**Hand-over after customer visit: servo motor for vertical axes**

The customer builds packaging machines with belt- and screw-driven lifting axes. When the power goes, the load must stay up. They need an AC servo motor with a holding brake and a 24-bit optical encoder, 30,000 a year.

**Ratings**
- 750 W: 2.4 N m continuous at 3,000 rpm, 8.4 N m peak, from a 220 V three-phase drive.
- Unpowered, the brake holds at least the rated torque. Its 24 V supply can sag to 21.6 V, and it must still release when hot.

**Fits the existing machine**
- 80 mm square flange, pilot 70 h7 and 3 mm high, four M6 cap screws on a 90 mm circle, put in from the motor's side with a normal key.
- Shaft 19 h6, ending 35 mm from the mounting face, with a 6 x 6 x 25 key and an M6 end thread.
- At most 160 mm behind the mounting face. Connectors, without the cable plugs, reach no more than 56 mm from the shaft's axis on one side. The other three sides stay within the flange.
- At most 3.5 kg, as the carriage moves with it.

**Loads and life**
- 392 N across the shaft, 5 mm from its end, together with 147 N along it, either way.
- 15,000 h of bearing life at 3,000 rpm under those loads.

**Surroundings**
- Washed down: IP67 with both plugs screwed on.
- Air up to 40 °C with no airflow. The motor sits on an aluminium plate of about 250 x 250 x 6 mm and runs at full rating all day.
- Power and encoder cables plug in separately, so that fitters can change either one.

**Cost**
- Works cost below 120 euros at this volume. The customer compares us with two other offers, so this matters as much as the length.

The designer's answer:

**What the lifting axis asks for**

2.4 N m at 3,000 rpm (314 rad/s) is 754 W. The peak is 3.5 times the rated torque, so current sizes the connections and heat sizes the winding. The corner screws leave room for a stator of 74 mm. Of the 160 mm allowed, the front bearing takes the first 19. The winding with its resin ends at 75, the brake at 112, the rear bearing at 126.5 and the encoder cover at 144.8.

**Brake inside the bearing span**

The brake could sit behind the rear bearing, where it is easy to reach. It is about 32 mm long, so the code disc would then run some 41 mm behind that bearing's centre, on a thin tail. With the brake between rotor and rear bearing, the disc runs 9.5 mm behind it, and the bearings stand 108 mm apart. The price is that changing the brake means pulling the rear bearing.

**Twelve coils wound in the open**

A one-piece stator must be wound through narrow slot mouths, with perhaps 40 % copper in the coil space. I split it into twelve segments and wind each while its sides are open. The space for one coil side is about 34.5 mm², and 44 turns of 0.8 mm wire fill 22.1 mm² of it, or 64 %. A phase has 0.68 ohm, so rated current costs 3 x 4.3² x 0.68 x 1.3 (hot) = 49 W. At 40 % fill it would be about 79 W, with no airflow to remove it.

At 20 V a phase per 1,000 rpm the motor gives 0.57 N m/A: 2.45 N m at 4.3 A. At 15.8 A the straight-line value is 9.0 N m, which leaves 7 % for saturation before 8.4.

Ten poles at 3,000 rpm mean 250 Hz in the stator iron. I use M270-35A electrical steel, 0.35 mm thick and coated on both faces. Eddy loss goes with thickness squared, so 0.5 mm sheet would double it. The rotor turns with its field and sees nearly steady flux, so the cost aim decides there: plain DC01, 0.8 mm.

A four-layer ring board links the coils. Epoxy covers winding and board, so a failed coil means a new wound housing.

**Two rotor rows from one sheet**

Twenty NdFeB magnets lie in two rows under an aramid wrap, 43 mm across in a 44 mm bore. Twelve teeth and ten poles cog every 6 degrees, so the rows are staggered by 3. The sheet's key lies half the stagger off the pole pattern; turning the rear pack over gives the stagger with one die. The packs are pressed on a C45 shaft.

**Fixed at the rear, floating in front**

The rotor enters the stator with its front bearing on, so that bearing must pass 44 mm. A 6004 (42 mm) does; a 6204 (47 mm) doesn't. A 6202 sits behind.

With 392 N at 30 mm before the face, the front bearing carries 392 x 151/108 = 548 N and the rear 156 N. The front lasts (9.4/0.548)³ million turns, about 28,000 h. The rear also takes 147 N of thrust and 85 N from the wave washer: 0.56 x 156 + 1.65 x 232 = 470 N, or about 24,000 h. Bending at the 20 mm front seat is 392 x 43/785 = 21 MPa.

A retainer clamps the rear bearing, which keeps the encoder's gap constant. If the motor warms by 50 K, the aluminium outgrows the shaft by about 0.06 mm over the span; the wave washer takes that up.

**Holding with the power off**

Eight springs give 23 N each, 185 N in all, on a disc lined on both faces at 25.4 mm mean radius: 2 x 0.35 x 185 x 0.0254 = 3.3 N m. One friction face would need 370 N for the same torque. I estimate the hot magnet's pull at 21.6 V as 360 N across the new 0.2 mm gap, so one face loses.

The disc slides on a square hub. Magnet body and hub are sintered to near their final form, which serves the cost aim. Armature and counter plate are blanked from DC01 and ground. Turned spacers, picked by length, set the gap. The linings are phenolic (bakelite).

**Three castings, two round joints**

Milling the front housing from solid starts with 80 x 80 x 92 mm of aluminium, 1.6 kg, most of it chips. An extruded body needs a separate flange. At 30,000 a year and 120 euros, die-cast A380 wins for stator housing, brake housing and encoder cover. Casting asks for draft, so the body narrows from 80 mm at the flange to 78.3 at the first joint. Bores, spigots and joint faces are turned.

The corners are cut back along the whole body, leaving 5.58 mm round each M6 screw's centre behind the flange. A 10 mm head and its key pass, even with 0.3 mm of play in the hole.

The stator is shrunk in with 0.08 mm. At 90 °C about 0.028 remains. Even with the thinnest wall beside the stack, 1.9 mm, that grips with roughly 70 N m against 8.4. Tolerances of bore and stack may take only 0.025 mm of this fit, less than an H7 bore alone can, so closer limits must be set before release.

O-rings seal both joints and the brake-lead lid, gaskets the sockets, and an FKM lip seal the shaft.

**Encoder, leads and two plugs**

A glass code disc is bonded to an aluminium hub on the shaft, so no coupling adds play. A PPS-GF40 carrier sets the board's distance.

Both sockets are PBT-GF30 V0. The power socket's earth pin is 0.7 mm longer than the others and mates first. A moulded guard keeps the leads off the turning hub and disc. Slack in the power leads lets their contacts be drawn 5 mm out of the window.

**Order of work**

Segments are wound, closed into a ring, joined to the board, potted and shrunk into the housing. The rotor gets its front bearing and brake hub, then the finished brake, retainer and rear bearing. The brake housing slips over these. Three retainer screws go in from the rear and three brake screws from the front. This unit slides into the stator, with the leads led out of the window while the joint is open. Power socket, lid, shaft seal, code disc, board and the cover with its socket follow. For service, four screws free the cover; a new encoder board needs calibrating again.

**Check against the brief**

- Power and rated torque: to be tested; 2.45 N m at 4.3 A leaves 2 % for the drag of seal, bearings and iron; if they take more, the rated current must rise and the winding's heat be worked out anew. Speed: met; back-EMF at 3,000 rpm is 104 V between lines, well under 220.
- Peak 8.4 N m: to be tested, with 7 % for saturation; if that is too little, the stack must be longer.
- Brake holding: 3.3 N m against 2.4 with an assumed friction of 0.35; below about 0.26 it would miss and need another lining. To be confirmed on run-in linings.
- Release at 21.6 V, hot: to be tested; 360 N estimated against 193 N of springs when open.
- 24-bit encoder: to be tested; the sensor reads 22 bits and averages to 24.
- Flange, pilot, shaft, key, end thread and screw access: met; 80 mm square, four 6.6 mm holes on 90, pilot 69.985 x 3 (h7 from 69.970), shaft 18.994 x 35 (h6 from 18.987), key 6 x 6 x 25, M6, and 5.58 mm round the screws against 5 + 0.3.
- Length behind the face: met, 144.8 mm of 160. Connectors: met, 50.1 mm of 56 from the axis with caps on. Other sides: met, 39.9 mm at the signs against the flange's 40.
- Mass: met, 3.15 kg of 3.5.
- Shaft loads: met; 21 MPa, trebled for notches, is 63, and C45 bears about 250 in rotating bending. Bearing life: 24,000 h against 15,000 by fatigue at the worse bearing; the grease's life at 80 to 90 °C is to be tested.
- IP67: to be tested, above all at the shaft seal.
- Full rating in 40 °C air: to be tested. I estimate 80 to 90 °C at the housing; the NBR seals bear 100. Skin burns on that at a short touch, so the machine needs a fixed guard that keeps hands off and lets air through. This is missed: three sides must stay within the flange, so the guard can't sit on the motor, and before the motor is released its fixing to the machine, its distance and its openings have to be worked out with the customer. The model doesn't have it. For fitters who open the guard, a 25 mm hot-surface sign sits in front of the label on both sides of the motor.
- Separate plugs: met, one socket for power and brake, one for the encoder.
- Cost: not costed; it has to be worked out from suppliers' prices against the 120 euros before release. Die casting, sintering, plain rotor sheet and one sheet for both rotor rows serve it.

Weak spots, still open:
- The brake is estimated to open up to a 0.33 mm gap, so only 0.13 mm may wear. It is for holding, not for routine stopping. Yet each power cut on a moving axis wears it, and once it no longer opens, the motor drags it round closed until the linings burn and the load can fall. So before a load hangs on the axis, the machine's drive must be set to check at every start that the brake holds 2.4 N m, hanging load included, and at every opening that it no longer drags, and otherwise not to lift. The customer has yet to agree to this.
- Its disc has about 0.7 degrees of play each way on the hub.
- Two phase contacts stand 0.98 mm from the earthed housing, so the gasket's 0.8 mm silicone sleeve is their insulation, and only an insulating grade will do. It has yet to pass the 1,500 V test of IEC 60034-1.
- The stator housing's wall is 1.65 mm in the corner reliefs near the rear joint, and 1.1 mm at the O-ring's lead-in.
- Encoder chips may reach 100 °C and need 125 °C grades.
- Static discharge on the data pins relies partly on the driver's own protection, which is to be tested.

design.py (build123d, millimetres) builds the pieces and their assembly, and ends with product, the parts list, where each made piece names the folder of its shop programs. Its other words: bodies: what moves as one, the first standing still; joins: how the copies of a body hold; joints: a tree, each at 0 in the pose drawn; after: joints that move first; stops: copies that meet at the end of a range; springs: their two ends; cables: drawn only; order: each copy with the way it comes from, and how far; show: about six seconds of the product at work; stands: false if it is held, hung or bolted down; mounted: what a wall, door or bench holds; carries: the load of its use; yearly: how many are made in a year; spec: the ratings, loads, sizes and flows of such a product; drives: what moves each axis; tools: tool points with their payload. Part 1 of 3:

FILE: design.py
"""AC servo motor of the 80 mm frame: 750 W, 2.4 N m, 3000 rpm, with holding brake and 24-bit optical encoder.

Sizes are in the motor's own frame: z along the shaft, 0 at the mounting face, y toward the sockets."""
from functools import cache
from math import cos, radians, sin, sqrt, tan

from build123d import *


# Mounting face: 80 mm servo flange, pilot 70 h7, four M6 screws on PCD 90
FRAME, FLANGE_T, FLANGE_R = 80, 8, 7
PILOT_D, PILOT_H, PILOT_FIT = 70, 3, 0.015
BOLT_CIRCLE, BOLT_HOLE, HOLE_CHAMFER = 90, 6.6, 0.3
RECESS_D, RECESS_STEP_Z, RECESS_INNER_D, RECESS_FLOOR_Z = 50, 2, 46.6, -3
RECESS_RIBS, RECESS_RIB_W, RECESS_RIB_H, RECESS_RIB_ANGLE = 12, 1.8, 0.5, -5
BOSS_D, BOSS_Z = 30, 1
SEAL_D, SEAL_W, SEAL_LIP_Z, SEAL_FIT = 26, 4, 3, 0.2

# Body
SEAM_Z, COVER_Z = -89, -128.6
REAR_Z = -144.8
NOTCH, DIAGONAL, CORNER_R, NOTCH_R = 26, 39.5, 3, 1.2  # corner reliefs for M6 mounting screws with ISO 7092 washers of 11
CHANNEL_X, CHANNEL_FLOOR, CHANNEL_START, CHANNEL_R, CHANNEL_EDGE_R = 18.6, 31.6, 27.6, 3.5, 2.4
EAR_T = 5
BODY_DRAFT, BRAKE_DRAFT, COVER_DRAFT, CORE_DRAFT, RIB_DRAFT = 0.55, 0.8, 1.8, 0.52, 3
STOCK, BORE_STOCK, FLANGE_STOCK = 0.4, 0.2, 0.8  # on the castings' machined faces, at the stator bore's mouth, and on faces that carry a gate
FACE_STOCK, GATE_LAND, LEAD_IN = 0.3, 2.5, 0.5  # the mounting face keeps its full stock only along the rim
HOUSING_SCREW, COVER_SCREW = (21.2, 35.2), (13.6, 35.2)
SPIGOT_L, SPIGOT_FIT = 7, 0.03
CORD, CORD_GROOVE_W, CORD_GROOVE_H, CORD_RAMP = 1.5, 2, 1.15, (0.55, 1.6)  # housing O-rings and their lead-in to ISO 3601-2
COVER_SPIGOT_D, COVER_SPIGOT_L = 64, 2.4
LOBE_POCKET = [(36.3, 22.9, 1.6), (28, 22.9, 1.6), (36.3, 9.5, 1.6)]  # cores out the body's full corners
COVER_WALL, COVER_SIDE, COVER_SLOPE, COVER_BULGE_R = 2.5, 5.7, 0.6, 150
CROWN_D, CROWN_H, CROWN_PANEL = 44, 1.5, (26, 15)
HOOD_X, HOOD_Z = 10.3, -140

# Fittings on top
POWER_Z, POWER_Y, POWER_OFFSET = -73, 40.4, -1.7
POWER_PAD, POWER_BASE, POWER_BASE_T, POWER_SCREWS = (33.4, 21), (32.4, 20), 2, (28, 15.2)
POWER_TOWER, POWER_WING, POWER_TOWER_H, POWER_TAB = (17.8, 14.2), (28.8, 5), 8.7, 2.8
POWER_WINDOW, POWER_WINDOW_R, POWER_FLOOR = (15.4, 11.8), 2, (3, 4.4)
PIN_COLUMNS, PIN_ROWS, BRAKE_COLUMN = (1, 5.7), (-0.8, 3.9), -5.8  # 3.1 of air between mains pins and 5.5 to the brake's
BARRIER_T, BARRIER_X, BARRIER_DROP = 0.9, -2.2, 0.8  # walls between the pins, on both sides of the socket's floor
POWER_PIN_D, SMALL_PIN_D, PIN_PLAY = 1.6, 1, 0.1  # contacts and coil pins are set in epoxy
POWER_PIN_TIP, EARTH_PIN_TIP, BARREL_L, BARREL_WALL = 7.7, 8.4, 3, 0.3  # earth makes first
POWER_LEAD_D, BRAKE_LEAD_D, SIGNAL_LEAD_D, LEAD_BEND_R = 1.3, 1.2, 0.7, 3.9
PLUG_SCREWS = 23.4  # the mating plug's two M2 screws
LID_X, LID_Z, LID_Y = -7.5, -102, 43.8
LID_BOSS, LID_PLATE, LID_CROWN = (13.3, 8.7, 8.4, 2.6), (12.6, 8.2, 7.5, 2.2), (15, 14.2)
LID_T, LID_H, LID_SCREWS, LID_SCALLOP_D = 1.3, 2.8, 20, 5.6
WELL_D, WELL_SEAL_D, WELL_SEAL_H, WELL_CORD = 10, 13, 0.8, 1
SIGNAL_X, SIGNAL_Z, SIGNAL_Y = -12.8, -133.8, 39
SIGNAL_BASE, SIGNAL_BASE_T, SIGNAL_CAP_TOP, SIGNAL_CAP_SHIFT = (23.4, 11), 2.4, (25, 12.8), 0.9
SIGNAL_TOWER, SIGNAL_TOWER_H, SIGNAL_SCREWS = (11.8, 7.4), 9, 18
SIGNAL_WINDOW, SIGNAL_WINDOW_R, SIGNAL_FLOOR = (9.2, 5), 1.5, (2.2, 4)
SIGNAL_PINS = [(-3, 1), (-1, 1), (1, 1), (3, 1), (0, -1), (-2, -1), (2, -1)]
SIGNAL_KEY, SIGNAL_KEY_AT, CUP_L = (2, 2), (4.4, -2.2), 3
JACK_FLATS, JACK_H, JACK_STUD, JACK_THREAD = 3.5, 6, 6, 4  # the mating plug's two M2 screws go into these posts
SIGNAL_CAP_ROOM, SIGNAL_CAP_T = (22.6, 7.4), 1.5
CAP_WALL, CAP_GRIP, PLASTIC_DRAFT = 1, 0.2, 1
GATE_FLAT = 0.6  # on round mouldings that sit in a bore
GASKET_W, GASKET_T, GASKET_PLAY, GASKET_SEAT_H = 1.4, 1.5, 0.1, 1.15
POWER_SLEEVE_L, SIGNAL_SLEEVE_L, SLEEVE_WALL = 2.7, 11.5, 0.8  # the gaskets line the windows as grommets
LABEL, LABEL_T, LABEL_Z = (30, 45), 0.15, -73.3
SIGN_SIDE, SIGN_Z = 25, -38  # hot-surface sign, in front of each label

# Shaft end: 19 h6, DIN 6885 key 6 x 6 x 25, M6 centre hole
SHAFT_D, SHAFT_L, SHAFT_FIT, SHAFT_THREAD_L = 19, 35, 0.006, 20
KEY_W, KEY_L, KEY_FLOOR, KEY_FIT, KEY_HOLE, KEY_CHAMFER = 6, 25, 15.5, 0.02, 9.5, 0.3
KEY_ANGLE = 5

# Bearings: bore, outside, width, inner ring; the front one has to pass the stator's bore
FRONT_BEARING, FRONT_BEARING_Z, WAVE_GAP = (20, 42, 12, 27.0), -7, 1.5
REAR_BEARING, REAR_BEARING_Z = (15, 35, 11, 21.4), -115.5
SEAT_K5, SEAT_H7 = 0.008, 0.012
HUB_WALL, FRONT_RIBS = 3.5, 8
RETAINER_D, RETAINER_BORE, RETAINER_T, RETAINER_NIP = 50, 30, 3, 0.2
FORK_R, FORK_W, FORK_SLOT, FORK_CORNER = 31.5, 16, 6.8, 1.5
REAR_SCREW_R, REAR_WALL_Z, RETAINER_HEAD_D, RETAINER_HEAD_DEPTH = 21.5, -125.6, 6.2, 1.9

# Stator: 12 segments, each wound by itself in six layers, 44 turns of 0.8 wire; four coils to a phase: 0.68 ohm, 20 V per 1000 rpm, 0.57 N m/A
TEETH, STATOR_D, STATOR_BORE, SHRINK_FIT = 12, 74, 44, 0.08
STACK_Z, STACK_L, SHEET_T, SHEET_COAT = -25, 40, 0.35, 0.002  # thin sheets, insulated on both faces against eddy currents
RELIEF_D, RELIEF_W = STATOR_D + 0.4, 0.8  # groove at the housing's shoulder, so that the first sheet lies flat on it
TOOTH_W, SHOE_W, SHOE_R, YOKE_R, TONGUE_R, TONGUE_H = 6.4, 8.6, 23.2, 32.6, 35.4, 0.7
DIMPLE_D, DIMPLE_H, YOKE_DIMPLE = 1.2, 0.2, (34.5, 6.5)
LINER_T, LINER_LAP, SLOT_GAP = 0.25, 0.6, 0.15
BOBBIN_WALL, SADDLE_H, BOBBIN_STEP, BOBBIN_H, BOBBIN_BOSS_D = 1, 1.6, 4.8, 7, 2.6
BOBBIN_PEG_R, BOBBIN_PEG_D, BOBBIN_PEG_L, BOBBIN_PEG_PLAY = 34.3, 1.4, 2.5, 0.2
COIL_PIN, COIL_PIN_D, COIL_PIN_L, COIL_PIN_DEPTH, WIRE_D = (33.95, 4.5), 1, 7.2, 2.8, 0.8
POTTING_FRONT_D, POTTING_REAR_D, POTTING_CHAMFER, POTTING_COVER, BOARD_COVER = 71.6, 73, 1.2, 0.7, 1.4
STATOR_KEY_ANGLE, STATOR_KEY_R, STATOR_KEY_W, STATOR_KEY_L = 225, 34.1, 2.6, 2
RING_BOARD_D, RING_BOARD_BORE, BOARD_T = 71.6, 45.4, 1.6
LEAD_PAD_R, LEAD_PAD_ANGLES, LEAD_HOLE = 24.7, (60, 30, 0), 1.4

# Rotor: 10 poles in two staggered rows
POLES, STAGGER, ROTOR_D, WRAP_T = 10, 3, 43, 0.2
MAGNET_T, MAGNET_EDGE, MAGNET_ARC, GLUE_GAP = 3, 1.2, 32, 0.03
CORE_SHEET_T, CORE_BORE, CORE_FIT, CORE_RIB, CORE_HOLE, CORE_HOLE_R = 0.8, 22, 0.06, (1, 0.7), 2.5, 14.7
CORE_KEY_W, CORE_KEY_Y, CORE_KEY_PLAY, CORE_DIMPLE_H = 3, 10.3, 0.1, 0.25
COLLAR_D, NECK_D, TAIL_D, STUB_D, STUB_FIT, STUB_Z, CENTRE_DEPTH = 24.5, 21.5, 19.5, 10, 0.03, -130, 3.2

# Brake: 8 springs press with 185 N on two faces of 25.5 mean radius: 3.3 N m at a friction value of 0.35, 2.5 N m at 0.27
# Its coil, 24 V and 8 W, pulls 360 N across the new gap at 120 C and 21.6 V, 215 N across 0.3, and opens it up to 0.33
BRAKE_D, BRAKE_BORE, BRAKE_SEAT_Z, BRAKE_BODY_L, BRAKE_FIT = 68, 21, -112.2, 21, 0.2
BRAKE_GROOVE, BRAKE_GAP = (18.5, 28.3, 17), 0.2
BRAKE_SCREW_R, POST_ANGLE, SPACER_ANGLE, LEAD_ANGLE, LEAD_NOTCH_W = 31, 75, 15, 105, 7.8
ARMATURE_D, ARMATURE_BORE, ARMATURE_T = 67.4, 21.5, 3.8
PLATE_D, PLATE_BORE, PLATE_T = 67.6, 43, 2.8
DISC_D, DISC_T, LINING_BORE, LINING_T = 55.5, 1.5, 46, 1.25
SPACER_D, SPACER_BORE, SPACER_PLAY, HEAD_NOTCH_W = 5.5, 3.2, 0.4, 6.2
HUB_FLATS, HUB_R, HUB_BORE, HUB_L, HUB_FIT, HUB_PLAY, HUB_LEAD_IN = 26, 5, 20, 10, 0.03, 0.2, 0.7
HUB_GAP, HUB_KEY, HUB_KEY_L, HUB_KEY_DEPTH, HUB_KEY_PLAY = 0.5, 4, 8, 2.5, 0.2  # the press fit holds the hub; its key backs that up
SPRINGS, SPRING_R, SPRING_D, SPRING_WIRE, SPRING_L, SPRING_FREE, SPRING_COILS, SPRING_POCKET = 8, 14.5, 4.4, 0.7, 10.5, 14.8, 9, 4.6
FORMER_WALL, FORMER_PLAY, FORMER_TAPER, COIL_COVER, COIL_SUNK = 0.8, 0.1, 0.2, 0.2, 0.7
EARTH_R, EARTH_ANGLE, EARTH_Z, LUG_L, LUG_T, LUG_BARREL_D, WASHER_T, BRAKE_ROOM_R = 29, 135, -116.4, 8.5, 0.6, 2.8, 0.4, 33.8

# The brake's screws and the earth screw roll their own M3 threads (DIN 7500) in cored holes deep in the brake housing
BRAKE_SCREW_L, EARTH_SCREW_L = 30, 8
CORED_D, CORED_DRAFT, CORED_SPARE = 2.9, 1, 0.8

# Lead guard: shuts the leads' room off from hub and disc
GUARD_D, GUARD_T, GUARD_COLLAR_D, GUARD_WALL, GUARD_LAP, GUARD_PILOT_L, GUARD_PLAY = 73.4, 1, 43.4, 1.2, 2, 1.5, 0.3
DUCT_R, GUARD_SCREW_ANGLES = 32, (165, 345)

# Encoder
CODE_DISC_D, CODE_DISC_BORE, CODE_DISC_T, CODE_DISC_Z, TRACK_R, CODE_FLANGE_D = 26, 14, 1, -130.5, 11, 21
ENCODER_D, ENCODER_BOARD_D, ENCODER_BOARD_Z, ENCODER_BOARD_BORE, CARRIER_WALL = 50, 52, -134.2, 8, 2
CARRIER_PEG, CARRIER_PEG_PLAY, CARRIER_PEG_ANGLES = 1.2, 0.3, (45, 225)
HEADER_AT, HEADER = (SIGNAL_X + 10, 13), (7, 4.3, 2.9)

# Metric threads: pitch, clearance hole
THREADS = {2: (0.4, 2.4), 3: (0.5, 3.4), 6: (1.0, 6.6)}

# Worked out from the above
SHEET_PITCH = SHEET_T + 2 * SHEET_COAT
SHEETS, CORE_SHEETS = round(STACK_L / SHEET_PITCH), round(STACK_L / CORE_SHEET_T)
STACK_END_Z = STACK_Z - STACK_L
RING_BOARD_Z = STACK_END_Z - BOBBIN_H
POTTING_FRONT_Z, POTTING_REAR_Z = STACK_Z + BOBBIN_H + POTTING_COVER, RING_BOARD_Z - BOARD_T - BOARD_COVER
COIL_INNER, COIL_OUTER, COIL_SIDE = SHOE_R + LINER_T, YOKE_R - LINER_T, TOOTH_W / 2 + LINER_T
COIL_PIN_Z = STACK_END_Z - BOBBIN_STEP + COIL_PIN_DEPTH - COIL_PIN_L
CORE_R = ROTOR_D / 2 - WRAP_T - MAGNET_T
WAVE_Z = FRONT_BEARING_Z + WAVE_GAP
FRONT_WALL_Z = WAVE_Z + 0.2
FRONT_HUB_Z = FRONT_BEARING_Z - FRONT_BEARING[2]
REAR_SHOULDER_Z, REAR_HUB_Z = REAR_BEARING_Z - REAR_BEARING[2], REAR_BEARING_Z - RETAINER_NIP
SPIGOT_Z = SEAM_Z + SPIGOT_L
CORD_Z = SEAM_Z + 3
POLE_Z = BRAKE_SEAT_Z + BRAKE_BODY_L
DISC_Z = POLE_Z + BRAKE_GAP + ARMATURE_T
PLATE_Z = DISC_Z + DISC_T + 2 * LINING_T
GUARD_Z = PLATE_Z + PLATE_T
FORMER_R = BRAKE_GROOVE[0] + FORMER_PLAY + FORMER_TAPER + FORMER_WALL
HUB_Z = DISC_Z + HUB_GAP
GASKET_SQUEEZE = (GASKET_T - GASKET_SEAT_H) / 2
KEY_Y = KEY_FLOOR - SHAFT_D / 2
HUB_KEY_Y = HUB_BORE / 2 - HUB_KEY_DEPTH


def lean(angle):
    return tan(radians(angle))


def polar(r, angle):
    return r * cos(radians(angle)), r * sin(radians(angle))


def turned(point, angle):
    c, s = polar(1, angle)
    return point[0] * c - point[1] * s, point[0] * s + point[1] * c, *point[2:]


def pinwheel(point):
    return [turned(point, 90 * k) for k in range(4)]


def three(r, angle):
    return [polar(r, angle + 120 * k) for k in range(3)]


def on_top(x, y, z):
    """The plane of a fitting: its z points up, its y to the rear."""
    return Plane((x, y, z), x_dir=(1, 0, 0), z_dir=(0, 1, 0))


def rearward(z):
    return Plane((0, 0, z), x_dir=(1, 0, 0), z_dir=(0, 0, -1))


POWER_SEAT, LID_SEAT, SIGNAL_SEAT = on_top(0, POWER_Y, POWER_Z), on_top(LID_X, LID_Y, LID_Z), on_top(SIGNAL_X, SIGNAL_Y, SIGNAL_Z)
POWER_SCREW_AT = [(POWER_OFFSET + i * POWER_SCREWS[0] / 2, j * POWER_SCREWS[1] / 2) for i in (-1, 1) for j in (-1, 1)]
LID_SCREW_AT = [(-LID_SCREWS / 2, 0), (LID_SCREWS / 2, 0)]
SIGNAL_SCREW_AT = [(-SIGNAL_SCREWS / 2, 0), (SIGNAL_SCREWS / 2, 0)]
PHASE_PINS = [(PIN_COLUMNS[0], PIN_ROWS[0]), (PIN_COLUMNS[1], PIN_ROWS[0]), (PIN_COLUMNS[1], PIN_ROWS[1])]
EARTH_PIN, BRAKE_PINS = (PIN_COLUMNS[0], PIN_ROWS[1]), [(BRAKE_COLUMN, y) for y in PIN_ROWS]
BOLTS_AT = pinwheel(polar(BOLT_CIRCLE / 2, 45))
POSTS_AT, SPACERS_AT = three(BRAKE_SCREW_R, POST_ANGLE), three(BRAKE_SCREW_R, SPACER_ANGLE)
RETAINER_SCREW_AT, ENCODER_SCREW_AT = three(REAR_SCREW_R, SPACER_ANGLE), three(REAR_SCREW_R, POST_ANGLE)
SPRINGS_AT = [polar(SPRING_R, k * 360 / SPRINGS) for k in range(SPRINGS)]
GUARD_SCREW_AT = [polar(BRAKE_SCREW_R, a) for a in GUARD_SCREW_ANGLES]
POLE_ANGLES = [STAGGER / 2 + k * 360 / POLES for k in range(POLES)]
CORE_HOLES_AT, CORE_DIMPLES_AT = [polar(CORE_HOLE_R, a) for a in POLE_ANGLES], [polar(CORE_HOLE_R, a + 180 / POLES) for a in POLE_ANGLES[::2]]
YOKE_DIMPLES_AT = [(YOKE_DIMPLE[0], side * YOKE_DIMPLE[1]) for side in (-1, 1)]
PEGS_AT = [polar(ENCODER_D / 2 - CARRIER_WALL / 2 - 0.3, a) for a in CARRIER_PEG_ANGLES]
EARTH_AT = polar(EARTH_R, EARTH_ANGLE)
TOOTH_ANGLES = [90 + k * 360 / TEETH for k in range(TEETH)]
COIL_PINS_AT = [turned((COIL_PIN[0], side * COIL_PIN[1]), a) for a in TOOTH_ANGLES for side in (-1, 1)]
LEAD_PADS_AT = [polar(LEAD_PAD_R, a) for a in LEAD_PAD_ANGLES]

# Tapped holes: places, thread, depth of thread
HOUSING_TAPS = pinwheel(HOUSING_SCREW), 3, 8.5
POWER_TAPS = POWER_SCREW_AT, 2, 2.6  # blind, since they lie outside the gasket
COVER_TAPS = pinwheel(COVER_SCREW), 3, 8
ENCODER_TAPS = ENCODER_SCREW_AT, 2, 5.6
LID_TAPS = LID_SCREW_AT, 2, 5.5
SIGNAL_TAPS = SIGNAL_SCREW_AT, 2, 4.4
SPACER_TAPS = SPACERS_AT, 3, 6.5
SHAFT_END_TAP = [(0, 0)], 6, SHAFT_THREAD_L
SHAFT_TAIL_TAP = [(0, 0)], 3, 7.5


# Sketches and features that several pieces share

def outline(points, plane=Plane.XY):
    """A closed outline through (x, y) or (x, y, corner radius)."""
    with BuildSketch(plane) as sketch:
        Polygon(*[p[:2] for p in points], align=None)
        for x, y, r in [p for p in points if len(p) == 3]:
            fillet(sketch.vertices().sort_by_distance((x, y, 0))[0], r)
    return sketch.sketch


def half_section(points):
    """An outline through (r, z), to be revolved."""
    return outline(points, Plane.XZ)


def rounded(size, r, grow=0, at=(0, 0)):
    with BuildSketch() as sketch:
        with Locations(at):
            RectangleRounded(size[0] + 2 * grow, size[1] + 2 * grow, r + grow)
    return sketch.sketch


def disc(d, at=(0, 0)):
    with BuildSketch() as sketch:
        with Locations(at):
            Circle(d / 2)
    return sketch.sketch


def drafted(sketch, z, height, angle, plane=Plane.XY):
    """The sketch raised from z (sunk, if height is negative), its walls leaning in by angle."""
    with BuildPart() as feature:
        extrude(sketch, abs(height), dir=(0, 0, 1))
        draft(feature.faces().sort_by(Axis.Z)[1:-1], Plane.XY, angle)
        if height < 0:
            mirror(about=Plane.XY, mode=Mode.REPLACE)
    return plane.offset(z) * feature.part


def drill_depth(d, depth):
    return depth + 2 * THREADS[d][0]


def tapped(taps, z, way=-1, plane=Plane.XY):
    """Cuts blind tapped holes from the face at z."""
    places, d, depth = taps
    for size, length in ((d, depth), (d - THREADS[d][0], drill_depth(d, depth))):
        bored(places, size, z, way * length, plane)


def bored(places, d, z, length, plane=Plane.XY):
    """Cuts plain holes from the face at z."""
    with BuildSketch(plane.offset(z)) as sketch:
        with Locations(*places):
            Circle(d / 2)
    extrude(sketch.sketch, length, mode=Mode.SUBTRACT)


def dimpled(places, thickness, height):
    """Half-shears a sheet: each peg above is clinched into the pit below the next sheet."""
    bored(places, DIMPLE_D, 0, height)
    with BuildSketch(Plane.XY.offset(thickness)) as sketch:
        with Locations(*places):
            Circle(DIMPLE_D / 2)
    extrude(sketch.sketch, height)


def gate_flat(r, height):
    """Cuts a flat into a moulding's rim at -y, so that the gate's vestige stays inside the rim's circle."""
    foot = GATE_FLAT - r
    extrude(outline([(-r - 1, 0), (foot, 0), (foot + height * lean(PLASTIC_DRAFT), height), (-r - 1, height)], Plane.YZ), r, both=True, mode=Mode.SUBTRACT)


def ring(outside, bore, height):
    with BuildPart() as piece:
        with BuildSketch():
            Circle(outside / 2)
            Circle(bore / 2, mode=Mode.SUBTRACT)
        extrude(amount=height)
    return piece.part


def body_outline(inset, channels=False):
    """The body's section, inset from the flange's by the draft."""
    side, notch, diagonal = FRAME / 2 - inset, NOTCH - inset, (DIAGONAL - inset) * sqrt(2)
    corner = [(side, notch, CORNER_R - inset), (diagonal - notch, notch, NOTCH_R + inset)]
    if channels:
        start, wall = CHANNEL_START - inset, CHANNEL_X - inset
        corner += [(start, diagonal - start, 2), (wall, CHANNEL_FLOOR - inset, CHANNEL_R + inset), (wall, side, CHANNEL_EDGE_R + 0.4 - inset)]
    else:
        corner += [(notch, diagonal - notch, NOTCH_R + inset), (notch, side, CORNER_R - inset)]
    return outline([turned(p, 90 * k) for k in range(4) for p in corner])


def inset_at(z):
    """What the draft has taken off each side of the brake housing at z."""
    return -SEAM_Z * lean(BODY_DRAFT) + (SEAM_Z - z) * lean(BRAKE_DRAFT)


def lozenge(tip, flat, depth, nose):
    """The eight-sided outline of the lid and its boss."""
    quarter = [(tip, nose, 2), (flat, depth, 1.5)]
    half = quarter + [(-x, y, r) for x, y, r in reversed(quarter)]
    return outline(half + [(-x, -y, r) for x, y, r in half])


# Stator housing

@cache
def stator_room():
    """What the die's long core leaves hollow: stator bore, bearing hub, its ribs and the key that clocks the stator."""
    mouth, seat, hub = STATOR_D / 2 - BORE_STOCK, FRONT_BEARING[1] / 2 - STOCK, FRONT_BEARING[1] / 2 + HUB_WALL
    floor, tip, rear = RECESS_FLOOR_Z - 2.5, FRONT_HUB_Z, SEAM_Z - STOCK
    outer = mouth - (floor - rear) * lean(CORE_DRAFT)
    with BuildPart() as room:
        revolve(half_section([
            (0, rear), (mouth, rear), (outer, RECESS_FLOOR_Z, 0.8), (hub + 4, RECESS_FLOOR_Z, 1), (hub + 0.7, floor, 1.5), (hub, tip, 0.8),
            (seat, tip), (seat - 0.55, WAVE_Z - STOCK), (seat - 3, WAVE_Z - STOCK), (seat - 3.6, FRONT_WALL_Z), (0, FRONT_WALL_Z)]), Axis.Z)
        with PolarLocations(0, FRONT_RIBS, 180 / FRONT_RIBS):
            add(drafted(rounded((mouth - hub + 3, 3.6), 1, at=((mouth + hub) / 2 - 0.5, 0)), RECESS_FLOOR_Z + 1, -14, RIB_DRAFT), mode=Mode.SUBTRACT)
        height = RECESS_FLOOR_Z + 1 - POTTING_FRONT_Z + STATOR_KEY_L
        with PolarLocations(STATOR_KEY_R + 3, 1, STATOR_KEY_ANGLE):
            add(drafted(rounded((6, STATOR_KEY_W), 0.5, height * lean(RIB_DRAFT)), RECESS_FLOOR_Z + 1, -height, RIB_DRAFT), mode=Mode.SUBTRACT)
    return room.part


def power_window():
    return drafted(rounded(POWER_WINDOW, POWER_WINDOW_R), STOCK, -7, RIB_DRAFT, POWER_SEAT)


@cache
def stator_casting():
    inset = -FLANGE_STOCK * lean(BODY_DRAFT)
    pilot, step, inner, boss, seal = PILOT_D / 2 + STOCK, RECESS_D / 2, RECESS_INNER_D / 2, BOSS_D / 2, SEAL_D / 2 - STOCK
    with BuildPart() as casting:
        add(drafted(rounded((FRAME, FRAME), FLANGE_R, -inset), FLANGE_STOCK, -FLANGE_T - FLANGE_STOCK, BODY_DRAFT))
        add(drafted(rounded((FRAME, FRAME), FLANGE_R, -GATE_LAND), FLANGE_STOCK, FACE_STOCK - FLANGE_STOCK, 30), mode=Mode.SUBTRACT)
        add(drafted(body_outline(FLANGE_T * lean(BODY_DRAFT)), -FLANGE_T, SEAM_Z - STOCK + FLANGE_T, BODY_DRAFT))
        revolve(half_section([(0, FACE_STOCK), (pilot + 0.2, FACE_STOCK), (pilot, PILOT_H), (0, PILOT_H)]), Axis.Z)
        # Front recess round the seal's boss, with its low ribs
        with BuildPart(mode=Mode.SUBTRACT):
            revolve(half_section([
                (0, PILOT_H), (step + 0.7, PILOT_H), (step, PILOT_H - 0.6), (step - 0.1, RECESS_STEP_Z), (inner, RECESS_STEP_Z), (inner - 0.45, RECESS_FLOOR_Z, 0.8),
                (boss + 0.4, RECESS_FLOOR_Z, 0.8), (boss, BOSS_Z, 0.4), (seal, BOSS_Z), (seal - 0.35, BOSS_Z - SEAL_W + STOCK),
                (seal - 1.3, BOSS_Z - SEAL_W + STOCK), (seal - 1.6, WAVE_Z), (0, WAVE_Z)]), Axis.Z)
            rib = rounded((inner - boss + 2, RECESS_RIB_W), 0.3, at=((inner + boss) / 2, 0))
            with PolarLocations(0, RECESS_RIBS, RECESS_RIB_ANGLE):
                add(drafted(rib, RECESS_FLOOR_Z - 0.2, RECESS_RIB_H + 0.2, 15), mode=Mode.SUBTRACT)
        # Pad and window of the power socket
        add(drafted(rounded(POWER_PAD, 3, 0.15, (POWER_OFFSET, 0)), -1.8, 1.8 + STOCK, 5, POWER_SEAT))
        add(power_window(), mode=Mode.SUBTRACT)
        add(stator_room(), mode=Mode.SUBTRACT)
        for place in BOLTS_AT:
            add(drafted(disc(BOLT_HOLE - 0.6, place), -FLANGE_T, FLANGE_T + FLANGE_STOCK, RIB_DRAFT), mode=Mode.SUBTRACT)
    return casting.part


def pilot_profile():
    r = (PILOT_D - PILOT_FIT) / 2
    return [(r - 0.4, PILOT_H), (r, PILOT_H - 0.4), (r, 0)]


def seal_bore_profile():
    r = SEAL_D / 2
    return [(r + 0.3, BOSS_Z), (r, BOSS_Z - LEAD_IN), (r, BOSS_Z - SEAL_W), (r - 3, BOSS_Z - SEAL_W)]


def stator_bore_profile():
    r = STATOR_D / 2
    return [(r + CORD_RAMP[0], SEAM_Z), (r, SEAM_Z + CORD_RAMP[1]), (r, STACK_Z), (r - 2.5, STACK_Z)]


def front_seat_profile():
    r = (FRONT_BEARING[1] + SEAT_H7) / 2
    return [(r + LEAD_IN, FRONT_HUB_Z), (r, FRONT_HUB_Z + LEAD_IN), (r, WAVE_Z), (r - 4.5, WAVE_Z)]


def bore_out(profile):
    """Cuts away what lies between a turned profile and the axis."""
    revolve(half_section([(0, profile[0][1]), *profile, (0, profile[-1][1])]), Axis.Z, mode=Mode.SUBTRACT)


def turn_off(profile, beyond):
    """Cuts away what lies outside a turned profile, and from its start on to z = beyond."""
    revolve(half_section([(profile[0][0], beyond), *profile, (FRAME, profile[-1][1]), (FRAME, beyond)]), Axis.Z, mode=Mode.SUBTRACT)


def face_off(z, way, plane=Plane.XY, size=(2 * FRAME, 2 * FRAME)):
    extrude(plane.offset(z) * rounded(size, 1), way, mode=Mode.SUBTRACT)


def make_stator_housing():
    with BuildPart() as housing:
        add(stator_casting())
        turn_off(pilot_profile(), PILOT_H + 1)
        face_off(SEAM_Z, -1)
        face_off(0, 1, POWER_SEAT, (40, 26))
        for profile in (seal_bore_profile(), stator_bore_profile(), front_seat_profile()):
            bore_out(profile)
        bored([(0, 0)], RELIEF_D, STACK_Z, -RELIEF_W)
        with Locations(*BOLTS_AT):
            CounterSinkHole(BOLT_HOLE / 2, BOLT_HOLE / 2 + HOLE_CHAMFER, FLANGE_T, 90)
        tapped(HOUSING_TAPS, SEAM_Z, 1)
        tapped(POWER_TAPS, 0, plane=POWER_SEAT)
    return housing.part


# Brake housing

@cache
def brake_room():
    """What the die's core leaves hollow, round the rear bearing's hub, the brake's posts and the earth boss."""
    front, top = SPIGOT_Z + STOCK, REAR_HUB_Z + STOCK
    seat, hub = REAR_BEARING[1] / 2 - STOCK, REAR_BEARING[1] / 2 + 3
    with BuildPart() as room:
        revolve(half_section([
            (0, front), (BRAKE_ROOM_R, front), (BRAKE_ROOM_R - 1.15, REAR_WALL_Z, 1.5), (hub + 0.6, REAR_WALL_Z, 1.5), (hub, top), (seat, top),
            (seat - 0.6, REAR_SHOULDER_Z + STOCK), (seat - 3, REAR_SHOULDER_Z + STOCK), (seat - 3.3, COVER_Z - STOCK), (0, COVER_Z - STOCK)]), Axis.Z)
        root = REAR_WALL_Z - 0.5
        with PolarLocations(0, 6, SPACER_ANGLE):
            add(drafted(rounded((15, 3.6), 1, at=(26.5, 0)), root, top - 1.5 - root, RIB_DRAFT), mode=Mode.SUBTRACT)
            add(drafted(disc(7, (REAR_SCREW_R + 0.3, 0)), root, top - root, RIB_DRAFT), mode=Mode.SUBTRACT)
        with PolarLocations(0, 3, POST_ANGLE):
            add(drafted(rounded((13, 7.4), 3.2, at=(BRAKE_SCREW_R + 2.6, 0)), root, BRAKE_SEAT_Z + STOCK - root, RIB_DRAFT), mode=Mode.SUBTRACT)
        with PolarLocations(EARTH_R + 2.5, 1, EARTH_ANGLE):
            add(drafted(rounded((12, 7), 3.2), root, EARTH_Z - root, RIB_DRAFT), mode=Mode.SUBTRACT)
        # Core pins for the thread-rolling screws
        for places, mouth, tip in ((POSTS_AT, BRAKE_SEAT_Z + STOCK, POLE_Z - BRAKE_SCREW_L), ([EARTH_AT], EARTH_Z, EARTH_Z + LUG_T + WASHER_T - EARTH_SCREW_L)):
            with Locations(*places):
                add(drafted(disc(CORED_D), mouth, tip - CORED_SPARE - mouth, CORED_DRAFT))
    return room.part


def lead_well():
    r, depth = WELL_D / 2, 15
    with BuildPart() as well:
        revolve(half_section([(0, 1), (r + 1.4, 1), (r + 0.2, -0.2), (r + 0.2 - depth * lean(RIB_DRAFT), -depth), (0, -depth)]), Axis.Z)
    return LID_SEAT * well.part


@cache
def brake_casting():
    front, ear, rear = SEAM_Z + FLANGE_STOCK, SEAM_Z - EAR_T, COVER_Z - STOCK
    spigot, plateau, seat = STATOR_D / 2 + STOCK, COVER_SPIGOT_D / 2 + STOCK, ENCODER_D / 2 - STOCK
    with BuildPart() as casting:
        add(drafted(body_outline(inset_at(front)), front, ear - front, BRAKE_DRAFT))
        add(drafted(body_outline(inset_at(ear), channels=True), ear, rear - ear, BRAKE_DRAFT))
        revolve(half_section([(0, front), (spigot + 0.25, front), (spigot, SPIGOT_Z + STOCK), (0, SPIGOT_Z + STOCK)]), Axis.Z)
        revolve(half_section([(seat - 0.3, rear), (plateau + 0.2, rear), (plateau, COVER_Z - COVER_SPIGOT_L), (seat, COVER_Z - COVER_SPIGOT_L)]), Axis.Z)
        # Boss of the lid, with the well for the brake leads
        add(drafted(lozenge(*[s + 0.2 for s in LID_BOSS]), -5.6, 5.6 + STOCK, 2.2, LID_SEAT))
        add(lead_well(), mode=Mode.SUBTRACT)
        with PolarLocations(0, 4):
            add(drafted(outline(LOBE_POCKET), rear, SEAM_Z - 3 - rear, 1.2), mode=Mode.SUBTRACT)
        add(brake_room(), mode=Mode.SUBTRACT)
    return casting.part


def spigot_profile():
    r = (STATOR_D - SPIGOT_FIT) / 2
    return [(r - LEAD_IN, SPIGOT_Z), (r, SPIGOT_Z - LEAD_IN), (r, SEAM_Z)]


def brake_seat_profile():
    pilot, step, r = (BRAKE_D + BRAKE_FIT) / 2, RETAINER_D / 2 + 0.2, (REAR_BEARING[1] + SEAT_H7) / 2
    return [(pilot, SPIGOT_Z), (pilot, BRAKE_SEAT_Z), (step, BRAKE_SEAT_Z), (step, REAR_HUB_Z), (r + LEAD_IN, REAR_HUB_Z),
            (r, REAR_HUB_Z - LEAD_IN), (r, REAR_SHOULDER_Z), (r - 4.5, REAR_SHOULDER_Z)]


def cover_spigot_profile():
    r, tip = (COVER_SPIGOT_D - 2 * SPIGOT_FIT) / 2, COVER_Z - COVER_SPIGOT_L
    return [(r - LEAD_IN, tip), (r, tip + LEAD_IN), (r, COVER_Z)]


def carrier_seat_profile():
    r, tip = ENCODER_D / 2 + 0.1, COVER_Z - COVER_SPIGOT_L
    return [(r + LEAD_IN, tip), (r, tip + LEAD_IN), (r, COVER_Z), (r - 12.5, COVER_Z)]


def make_brake_housing():
    with BuildPart() as housing:
        add(brake_casting())
        face_off(SPIGOT_Z, 1)
        turn_off(spigot_profile(), SPIGOT_Z + 1)
        turn_off(cover_spigot_profile(), COVER_Z - COVER_SPIGOT_L - 1)
        with Locations((0, 0, CORD_Z - CORD_GROOVE_W / 2)):
            add(ring(STATOR_D + 1, STATOR_D - 2 * CORD_GROOVE_H, CORD_GROOVE_W), mode=Mode.SUBTRACT)
        bore_out(brake_seat_profile())
        bore_out(carrier_seat_profile())
        face_off(0, 1, LID_SEAT, (32, 22))
        bored([(0, 0)], WELL_SEAL_D, 0, -WELL_SEAL_H, LID_SEAT)
        bored(HOUSING_TAPS[0], THREADS[3][1], SEAM_Z, -EAR_T)
        tapped(COVER_TAPS, COVER_Z, 1)
        tapped(ENCODER_TAPS, COVER_Z, 1)
        bored(RETAINER_SCREW_AT, THREADS[3][1], COVER_Z, REAR_HUB_Z - COVER_Z)
        bored(RETAINER_SCREW_AT, RETAINER_HEAD_D, COVER_Z, RETAINER_HEAD_DEPTH)
        tapped(LID_TAPS, 0, plane=LID_SEAT)
    return housing.part


# Encoder cover

def pillow(shift):
    """The cover's four sloping, slightly bulged sides, moved forward by shift."""
    side_z, top_z = COVER_Z - COVER_SIDE + shift, REAR_Z + CROWN_H + shift
    centre = FRAME / 2 - inset_at(COVER_Z) - COVER_BULGE_R
    with BuildPart() as shape:
        for k, place in enumerate(pinwheel((centre, 0))):
            with Locations((*place, top_z)):
                Cone(COVER_BULGE_R - (side_z - top_z) / COVER_SLOPE, COVER_BULGE_R + (COVER_Z + 1 - side_z) / COVER_SLOPE, COVER_Z + 1 - top_z,
                     rotation=(0, 0, 90 * k + 180), align=(Align.CENTER, Align.CENTER, Align.MIN), mode=Mode.INTERSECT if k else Mode.ADD)
    return shape.part


@cache
def cover_room():
    with BuildPart() as room:
        add(drafted(disc(COVER_SPIGOT_D - 2 * STOCK), COVER_Z + STOCK, REAR_Z - COVER_Z, RIB_DRAFT))
        add(pillow(COVER_WALL), mode=Mode.INTERSECT)
    return room.part


def signal_window():
    return drafted(rounded(SIGNAL_WINDOW, SIGNAL_WINDOW_R), 0, -15, RIB_DRAFT, SIGNAL_SEAT)


@cache
def cover_casting():
    front = COVER_Z + STOCK
    section = body_outline(inset_at(COVER_Z) - STOCK * lean(COVER_DRAFT), channels=True)
    with BuildPart() as keep:
        add(pillow(0))
        add(drafted(outline([(-NOTCH - 2, 5), (HOOD_X + 2, 5), (HOOD_X + 2, FRAME / 2 + 2), (-NOTCH - 2, FRAME / 2 + 2)]), front, HOOD_Z - front, COVER_DRAFT))
    with BuildPart() as casting:
        add(drafted(section, front, REAR_Z + 1 - front, COVER_DRAFT))
        add(keep.part, mode=Mode.INTERSECT)
        add(drafted(disc(CROWN_D + 1.6), REAR_Z + CROWN_H + 0.3, -CROWN_H - 0.3, 25))
        add(drafted(rounded(CROWN_PANEL, 1), REAR_Z, 0.3, 20), mode=Mode.SUBTRACT)
        # Pockets for the screws' heads
        x, y = COVER_SCREW
        pocket = outline([(HOOD_X - 0.5, y - 3.4, 3.6), (CHANNEL_START, y - 7.4), (CHANNEL_START, FRAME / 2 + 3), (HOOD_X - 0.5, FRAME / 2 + 3)])
        with PolarLocations(0, 4):
            add(drafted(pocket, REAR_Z, COVER_Z - EAR_T - REAR_Z, 2.5), mode=Mode.SUBTRACT)
        # Seat and window of the encoder socket
        add(drafted(rounded((SIGNAL_BASE[0], 2 * (COVER_Z - SIGNAL_Z)), 1.5), -1.4, 1.4, 5, SIGNAL_SEAT))
        add(signal_window(), mode=Mode.SUBTRACT)
        # The corner under the socket stays solid, so that nothing leads past the O-ring to its window
        with PolarLocations(0, 3, 180, 270):
            add(drafted(outline(LOBE_POCKET), front, -3.4, 5), mode=Mode.SUBTRACT)
        add(cover_room(), mode=Mode.SUBTRACT)
    return casting.part


def cover_seat_profile():
    groove, r, floor = COVER_SPIGOT_D / 2 + CORD_GROOVE_W + 0.1, COVER_SPIGOT_D / 2, COVER_Z - CORD_GROOVE_H
    return [(groove, COVER_Z), (groove, floor), (r + 0.3, floor), (r, floor - 0.3), (r, COVER_Z - COVER_SPIGOT_L - 0.4), (r - 1.5, COVER_Z - COVER_SPIGOT_L - 0.4)]


def make_encoder_cover():
    with BuildPart() as cover:
        add(cover_casting())
        face_off(COVER_Z, 1)
        bore_out(cover_seat_profile())
        bored(COVER_TAPS[0], THREADS[3][1], COVER_Z, -EAR_T)
        tapped(SIGNAL_TAPS, 0, plane=SIGNAL_SEAT)
    return cover.part


# Shaft and rotor

def shaft_seats():
    """The ground seats: diameter, from z, to z."""
    return {"end": (SHAFT_D - SHAFT_FIT, SHAFT_L, SEAL_LIP_Z + 1.5), "front": (FRONT_BEARING[0] + SEAT_K5, SEAL_LIP_Z + 0.3, FRONT_HUB_Z),
            "hub": (HUB_BORE + HUB_FIT, HUB_Z + HUB_L, HUB_Z), "rear": (REAR_BEARING[0] + SEAT_K5, REAR_BEARING_Z, REAR_SHOULDER_Z + 0.3),
            "stub": (STUB_D + STUB_FIT, REAR_SHOULDER_Z + 0.3, STUB_Z)}


def shaft_profile(stock=0):
    """(r, z) from the keyed end to the encoder's stub, with stock on the ground seats."""
    seats = {name: (d / 2 + stock, a, b) for name, (d, a, b) in shaft_seats().items()}
    end, front, hub, rear, (stub, *_) = seats.values()
    core = (CORE_BORE + CORE_FIT) / 2
    return [(end[0] - 0.7, SHAFT_L), (end[0], SHAFT_L - 0.7), (end[0], end[2]), (front[0], front[1]), (front[0], front[2]),
            (COLLAR_D / 2, front[2]), (COLLAR_D / 2, STACK_Z), (core, STACK_Z), (core, STACK_END_Z - 1), (NECK_D / 2, STACK_END_Z - 2), (NECK_D / 2, hub[1]),
            (hub[0], hub[1]), (hub[0], hub[2]), (TAIL_D / 2, hub[2] - 1), (TAIL_D / 2, rear[1]), (rear[0], rear[1]), (rear[0], rear[2] + LEAD_IN),
            (rear[0] - LEAD_IN, rear[2]), (stub, rear[2]), (stub, STUB_Z + LEAD_IN), (stub - LEAD_IN, STUB_Z)]


def core_keyway():
    """The middles of its two ends, and its floor; it runs out over the brake hub's seat."""
    return STACK_Z, HUB_Z + HUB_L - 2, CORE_KEY_Y - CORE_KEY_PLAY


def make_shaft():
    with BuildPart() as shaft:
        revolve(half_section([(0, SHAFT_L), *shaft_profile(), (0, STUB_Z)]), Axis.Z)
        with BuildSketch(on_top(0, KEY_Y, SHAFT_L)):
            SlotOverall(2 * KEY_L, KEY_W - KEY_FIT, rotation=90)
        extrude(amount=KEY_W, mode=Mode.SUBTRACT)
        with BuildSketch(on_top(0, HUB_KEY_Y, HUB_Z + HUB_L / 2)):
            SlotOverall(HUB_KEY_L + 0.1, HUB_KEY - KEY_FIT, rotation=90)
        extrude(amount=HUB_KEY, mode=Mode.SUBTRACT)
        front, rear, floor = core_keyway()
        with BuildSketch(on_top(0, floor, (front + rear) / 2)):
            SlotCenterToCenter(front - rear, CORE_KEY_W + CORE_KEY_PLAY, rotation=90)
        extrude(amount=CORE_KEY_W, mode=Mode.SUBTRACT)
        tapped(SHAFT_END_TAP, SHAFT_L)
        bore_out([(3 + HOLE_CHAMFER, SHAFT_L), (2.5, SHAFT_L - HOLE_CHAMFER - 0.5)])
        tapped(SHAFT_TAIL_TAP, STUB_Z, 1)
        bore_out([(CENTRE_DEPTH * lean(30), STUB_Z), (1, STUB_Z + CENTRE_DEPTH - 1 / lean(30))])
    return shaft.part


def make_key():
    with BuildPart() as key:
        with BuildSketch():
            with Locations((0, KEY_L - KEY_W / 2)):
                Circle(KEY_W / 2)
            Rectangle(KEY_W, KEY_L - KEY_W / 2, align=(Align.CENTER, Align.MIN))
        extrude(amount=KEY_W)
        chamfer(key.edges().filter_by(Plane.XY).filter_by(Axis.X, reverse=True), KEY_CHAMFER)
        bored([(0, KEY_HOLE)], 3, 0, KEY_W)  # M3 jacking thread
    return key.part


def make_hub_key():  # DIN 6885 A
    with BuildPart() as key:
        with BuildSketch():
            SlotOverall(HUB_KEY_L, HUB_KEY, rotation=90)
        extrude(amount=HUB_KEY)
    return key.part


def make_rotor_lamination():
    """Its key lies half the stagger off the poles' pattern, so the rear pack is the front one turned over."""
    with BuildPart() as sheet:
        with BuildSketch():
            Circle(CORE_R)
            with PolarLocations(CORE_R, POLES, POLE_ANGLES[0] + 180 / POLES):
                RectangleRounded(2 * CORE_RIB[1], CORE_RIB[0], 0.3)
            Circle(CORE_BORE / 2, mode=Mode.SUBTRACT)
            with Locations((0, CORE_KEY_Y + 1)):
                RectangleRounded(CORE_KEY_W, 2, 0.2)
            with Locations(*CORE_HOLES_AT):
                Circle(CORE_HOLE / 2, mode=Mode.SUBTRACT)
        extrude(amount=CORE_SHEET_T)
        dimpled(CORE_DIMPLES_AT, CORE_SHEET_T, CORE_DIMPLE_H)
    return sheet.part

def make_magnet():
    base, edge, half = CORE_R + GLUE_GAP, CORE_R + MAGNET_EDGE, MAGNET_ARC / 2
    with BuildPart() as magnet:
        with BuildSketch():
            with BuildLine():
                ThreePointArc(polar(base, -half), (base, 0), polar(base, half))
                Line(polar(base, half), polar(edge, half))
                ThreePointArc(polar(edge, half), (CORE_R + MAGNET_T, 0), polar(edge, -half))
                Line(polar(edge, -half), polar(base, -half))
            make_face()
        extrude(amount=STACK_L / 2)
    return magnet.part


def make_magnet_wrap():
    return ring(ROTOR_D, ROTOR_D - 2 * WRAP_T, STACK_L)


# Stator

def across_slot(points):
    """The same corners on the next tooth, in reverse order."""
    return [turned((x, -y, *r), 360 / TEETH) for x, y, *r in reversed(points)]


def tooth_side(side):
    """From the shoe along the tooth on x to the yoke, as (x, y, radius)."""
    corners = [(SHOE_R, SHOE_W / 2, 0.3), (SHOE_R, TOOTH_W / 2, 0.4), (YOKE_R, TOOTH_W / 2, 0.4)]
    return [(x, side * y, r) for x, y, r in corners]


def yoke_joint(side, rim):
    """Outward along the joint with the next segment: a tongue on one side, its groove on the other."""
    vee = [(TONGUE_R - TONGUE_H, 0), (TONGUE_R, TONGUE_H, 0.4), (TONGUE_R + TONGUE_H, 0), (rim, 0)]
    return [(YOKE_R, side * YOKE_R * lean(180 / TEETH)), *(turned(p, side * 180 / TEETH) for p in vee)]


@cache
def make_stator_lamination():
    """One sheet of the segment on x."""
    lower, upper = ([(STATOR_BORE / 2 - 2, side * SHOE_W / 2), *tooth_side(side), *yoke_joint(side, STATOR_D / 2 + 3)] for side in (-1, 1))
    with BuildPart() as sheet:
        with BuildSketch():
            add(outline(lower + upper[::-1]))
            Circle((STATOR_D + SHRINK_FIT) / 2, mode=Mode.INTERSECT)
            Circle(STATOR_BORE / 2, mode=Mode.SUBTRACT)
            with Locations((BOBBIN_PEG_R, 0)):
                Circle((BOBBIN_PEG_D + BOBBIN_PEG_PLAY) / 2, mode=Mode.SUBTRACT)
        extrude(amount=SHEET_T)
        dimpled(YOKE_DIMPLES_AT, SHEET_T, DIMPLE_H)
    return sheet.part


def slot_edge(x):
    """How far from the tooth's middle a coil may reach at x."""
    return x * lean(180 / TEETH) - SLOT_GAP


@cache
def make_slot_liner():
    """Lines one side of the tooth on x and laps both bobbin halves; centred on z = 0."""
    lip, back = slot_edge(SHOE_R) - 0.3, slot_edge(YOKE_R)
    section = outline([(SHOE_R, lip), *tooth_side(1)[1:], (YOKE_R, back), (COIL_OUTER, back), (COIL_OUTER, COIL_SIDE), (COIL_INNER, COIL_SIDE), (COIL_INNER, lip)])
    with BuildPart() as liner:
        extrude(section, STACK_L / 2 + LINER_LAP, both=True)
    return liner.part


@cache
def bobbin_head():
    """The part of a bobbin half that stands on the stack's end, z = 0: a saddle between two flanges."""
    inner, outer, side = SHOE_R - BOBBIN_WALL, YOKE_R + BOBBIN_WALL, TOOTH_W / 2
    with BuildPart() as head:
        extrude(outline([(-side, 0), (side, 0), (side, SADDLE_H, 1), (-side, SADDLE_H, 1)], Plane.YZ.offset(SHOE_R - 0.3)), YOKE_R - SHOE_R + 0.6, dir=(1, 0, 0))
        for x0, x1, half, height in ((inner, SHOE_R, slot_edge(inner), BOBBIN_STEP), (YOKE_R, outer, slot_edge(YOKE_R), BOBBIN_STEP), (YOKE_R, BOBBIN_PEG_R + 1, 2.2, BOBBIN_H)):
            add(drafted(outline([(x0, -half), (x1, -half), (x1, half), (x0, half)]), 0, height, PLASTIC_DRAFT))
        for y in (-COIL_PIN[1], COIL_PIN[1]):
            add(drafted(disc(BOBBIN_BOSS_D, (COIL_PIN[0], y)), 0, BOBBIN_STEP, PLASTIC_DRAFT))
    return head.part


def make_bobbin_half():
    with BuildPart() as bobbin:
        add(bobbin_head())
        extrude(disc(BOBBIN_PEG_D, (BOBBIN_PEG_R, 0)), -BOBBIN_PEG_L)
        bored([(COIL_PIN[0], side * COIL_PIN[1]) for side in (-1, 1)], COIL_PIN_D + PIN_PLAY, BOBBIN_STEP, -COIL_PIN_DEPTH)
    return bobbin.part


@cache
def make_coil():
    """Round the tooth on x, centred on z = 0; both ends are wrapped round their pins."""
    hole, build = (2 * COIL_SIDE, STACK_L + 2 * SADDLE_H), slot_edge(COIL_OUTER) - COIL_SIDE
    wrap_z = -STACK_L / 2 - BOBBIN_STEP - 0.3
    with BuildPart() as coil:
        add(drafted(rounded(hole, 1, build), COIL_OUTER, COIL_INNER - COIL_OUTER, 180 / TEETH, Plane.YZ))
        extrude(Plane.YZ.offset(COIL_INNER) * rounded(hole, 1), COIL_OUTER - COIL_INNER, mode=Mode.SUBTRACT)
        with BuildSketch(Plane.XY.offset(wrap_z)):
            with Locations(*[(COIL_PIN[0], side * COIL_PIN[1]) for side in (-1, 1)]):
                Circle(COIL_PIN[0] - COIL_OUTER + 0.1)
                Circle(COIL_PIN_D / 2, mode=Mode.SUBTRACT)
        extrude(amount=-WIRE_D)
    return coil.part


def make_coil_pin():
    with BuildPart() as pin:
        extrude(disc(COIL_PIN_D), COIL_PIN_L)
    return pin.part


def make_connection_board():
    """Seen from the rear, as it lies when it is made."""
    with BuildPart() as board:
        add(ring(RING_BOARD_D, RING_BOARD_BORE, BOARD_T))
        bored(COIL_PINS_AT, COIL_PIN_D + 0.2, 0, BOARD_T)
        bored(LEAD_PADS_AT, LEAD_HOLE, 0, BOARD_T)
    return board.part


def make_potting():
    """Resin over both sets of end turns, the board and its pins, joined through the slots' mouths; centred on z = 0."""
    bore, half, hub, rim = STATOR_BORE / 2 + 0.05, STACK_L / 2, FRONT_BEARING[1] / 2 + HUB_WALL + 1, POTTING_REAR_D / 2
    high, rear, board, pin = (z - STACK_Z + half for z in (POTTING_FRONT_Z, POTTING_REAR_Z, RING_BOARD_Z, COIL_PIN_Z))
    low = half + BOBBIN_STEP + POTTING_COVER
    mouth = [(bore - 0.8, SHOE_W / 2 + 0.1), (SHOE_R - 0.05, SHOE_W / 2 + 0.1)]
    with BuildPart() as tooth:
        for plane in (Plane.XY.offset(half), rearward(-half)):
            add(plane * bobbin_head())
        add(make_coil())
        for side in (-1, 1):
            extrude(Plane.XY.offset(pin) * disc(COIL_PIN_D, (COIL_PIN[0], side * COIL_PIN[1])), COIL_PIN_L)
    with BuildPart() as resin:
        revolve(half_section([(bore, half), (POTTING_FRONT_D / 2, half), (POTTING_FRONT_D / 2, high), (hub + 3, high), (hub, low), (bore, low)]), Axis.Z)
        revolve(half_section([(bore, -half), (rim, -half), (rim, rear + POTTING_CHAMFER), (rim - POTTING_CHAMFER, rear), (bore + LEAD_IN, rear), (bore, rear + LEAD_IN)]), Axis.Z)
        with BuildSketch(Plane.XY.offset(-half)):
            with PolarLocations(0, TEETH):
                add(outline(mouth + across_slot(mouth)))
            Circle(bore, mode=Mode.SUBTRACT)
        extrude(amount=STACK_L)
        for hollow in (tooth.part, make_slot_liner(), Rot(180, 0, 0) * make_slot_liner()):
            with PolarLocations(0, TEETH):
                add(hollow, mode=Mode.SUBTRACT)
        bored([turned(p, a) for a in TOOTH_ANGLES for p in YOKE_DIMPLES_AT], DIMPLE_D, half, DIMPLE_H)
        with Locations((0, 0, board - BOARD_T)):
            add(ring(RING_BOARD_D, RING_BOARD_BORE, BOARD_T), mode=Mode.SUBTRACT)
        bored(LEAD_PADS_AT, POWER_LEAD_D, rear, BOARD_COVER)
        # Notch for the housing's key
        with PolarLocations(STATOR_KEY_R + 3, 1, STATOR_KEY_ANGLE):
            add(drafted(rounded((6, STATOR_KEY_W), 0.5, 0.3), high, -STATOR_KEY_L - 0.3, RIB_DRAFT), mode=Mode.SUBTRACT)
    return resin.part


# Bearings and seals

def bearing_ring(bearing, outer):
    bore, outside, width, inner = bearing
    gap, shield = (0.3, 0.6) if outer else (0, 0.65)
    track, recess = inner / 2 + gap, inner / 2 + gap - 0.9
    rim = outside / 2 if outer else bore / 2
    with BuildPart() as piece:
        revolve(half_section([(rim, 0), (recess, 0), (recess, shield), (track, shield), (track, width - shield), (recess, width - shield), (recess, width), (rim, width)]), Axis.Z)
        edges = piece.edges().filter_by(GeomType.CIRCLE).group_by(Edge.radius)
        chamfer(edges[-1] if outer else edges[0], 0.3)
    return piece.part


def make_front_bearing_inner():
    return bearing_ring(FRONT_BEARING, False)


def make_front_bearing_outer():
    return bearing_ring(FRONT_BEARING, True)


def make_rear_bearing_inner():
    return bearing_ring(REAR_BEARING, False)


def make_rear_bearing_outer():
    return bearing_ring(REAR_BEARING, True)


def make_wave_washer():
    """Four waves, drawn 0.3 higher than its gap; free, it is 0.8 higher and presses with 85 N."""
    strip, outside = 0.4, FRONT_BEARING[1] / 2 - 0.4
    swing = (WAVE_GAP + 0.3 - strip) / 2
    rims = [Edge.make_spline([Vector(*polar(r, a), swing * cos(radians(4 * a)) - strip / 2) for a in range(0, 360, 15)], periodic=True) for r in (outside - 3.5, outside)]
    with BuildPart() as washer:
        add(Solid.extrude(Face.make_surface_from_curves(*rims), (0, 0, strip)))
    return washer.part


def make_bearing_retainer():
    """Its fork straddles a post of the housing, which lines its three M3 threads up with the screws."""
    with BuildPart() as plate:
        with BuildSketch():
            Circle(RETAINER_D / 2)
            with PolarLocations(FORK_R / 2, 1, POST_ANGLE + 240):
                RectangleRounded(FORK_R, FORK_W, FORK_CORNER)
            Circle(RETAINER_BORE / 2, mode=Mode.SUBTRACT)
            notches([fork_notch()])
        extrude(amount=RETAINER_T)
        bored(RETAINER_SCREW_AT, 3, 0, RETAINER_T)
    return plate.part


def fork_notch():
    return BRAKE_SCREW_R - 1, POST_ANGLE + 240, FORK_SLOT


def make_oil_seal():
    shaft, r, back = FRONT_BEARING[0] / 2, (SEAL_D + SEAL_FIT) / 2, BOSS_Z - SEAL_W
    with BuildPart() as seal:
        revolve(half_section([
            (r, back), (r, BOSS_Z - 0.3, 0.3), (shaft + 1.5, BOSS_Z - 0.3), (shaft + 1.3, BOSS_Z + 0.9, 0.5), (shaft + 0.5, SEAL_LIP_Z), (shaft, SEAL_LIP_Z),
            (shaft + 0.5, BOSS_Z), (shaft + 0.5, back + 2), (shaft - 0.15, back + 1), (shaft + 0.5, back + 0.3), (shaft + 1.2, back + 0.3),
            (shaft + 1.2, BOSS_Z - 1.3), (r - 0.9, BOSS_Z - 1.3), (r - 0.9, back)]), Axis.Z)
    return seal.part


def o_ring(bore, cord):
    with BuildPart() as seal:
        Torus((bore + cord) / 2, cord / 2)
    return seal.part


def make_housing_o_ring():
    return o_ring(STATOR_D - 2 * CORD, CORD)


def make_cover_o_ring():
    return o_ring(COVER_SPIGOT_D, CORD)


def make_lid_o_ring():
    return o_ring(WELL_D, WELL_CORD)


# Brake

def notches(places):
    """Cuts notches from the rim of a plate in to the given (r, angle, width)."""
    for r, angle, width in places:
        with Locations(Rot(0, 0, angle)):
            with Locations((r + 5, 0)):
                SlotOverall(10 + width, width, mode=Mode.SUBTRACT)


def head_and_lead_notches():
    return [(BRAKE_SCREW_R, POST_ANGLE + 120 * k, HEAD_NOTCH_W) for k in range(3)] + [(DUCT_R, LEAD_ANGLE, LEAD_NOTCH_W)]


def guide_notches():
    return [(BRAKE_SCREW_R, SPACER_ANGLE + 120 * k, SPACER_D + SPACER_PLAY) for k in range(3)]


@cache
def magnet_body_compact():
    """As pressed from iron powder, with stock on its pole faces and a notch for the leads all along."""
    inner, outer, depth = BRAKE_GROOVE
    with BuildPart() as body:
        with BuildSketch():
            Circle(BRAKE_D / 2)
            Circle(BRAKE_BORE / 2, mode=Mode.SUBTRACT)
            with PolarLocations(outer + 3.5, 1, LEAD_ANGLE):
                RectangleRounded(10, LEAD_NOTCH_W, 0.5, mode=Mode.SUBTRACT)
        extrude(amount=BRAKE_BODY_L + 0.15)
        with Locations((0, 0, BRAKE_BODY_L - depth)):
            add(ring(2 * outer, 2 * inner, depth + 1), mode=Mode.SUBTRACT)
    return body.part
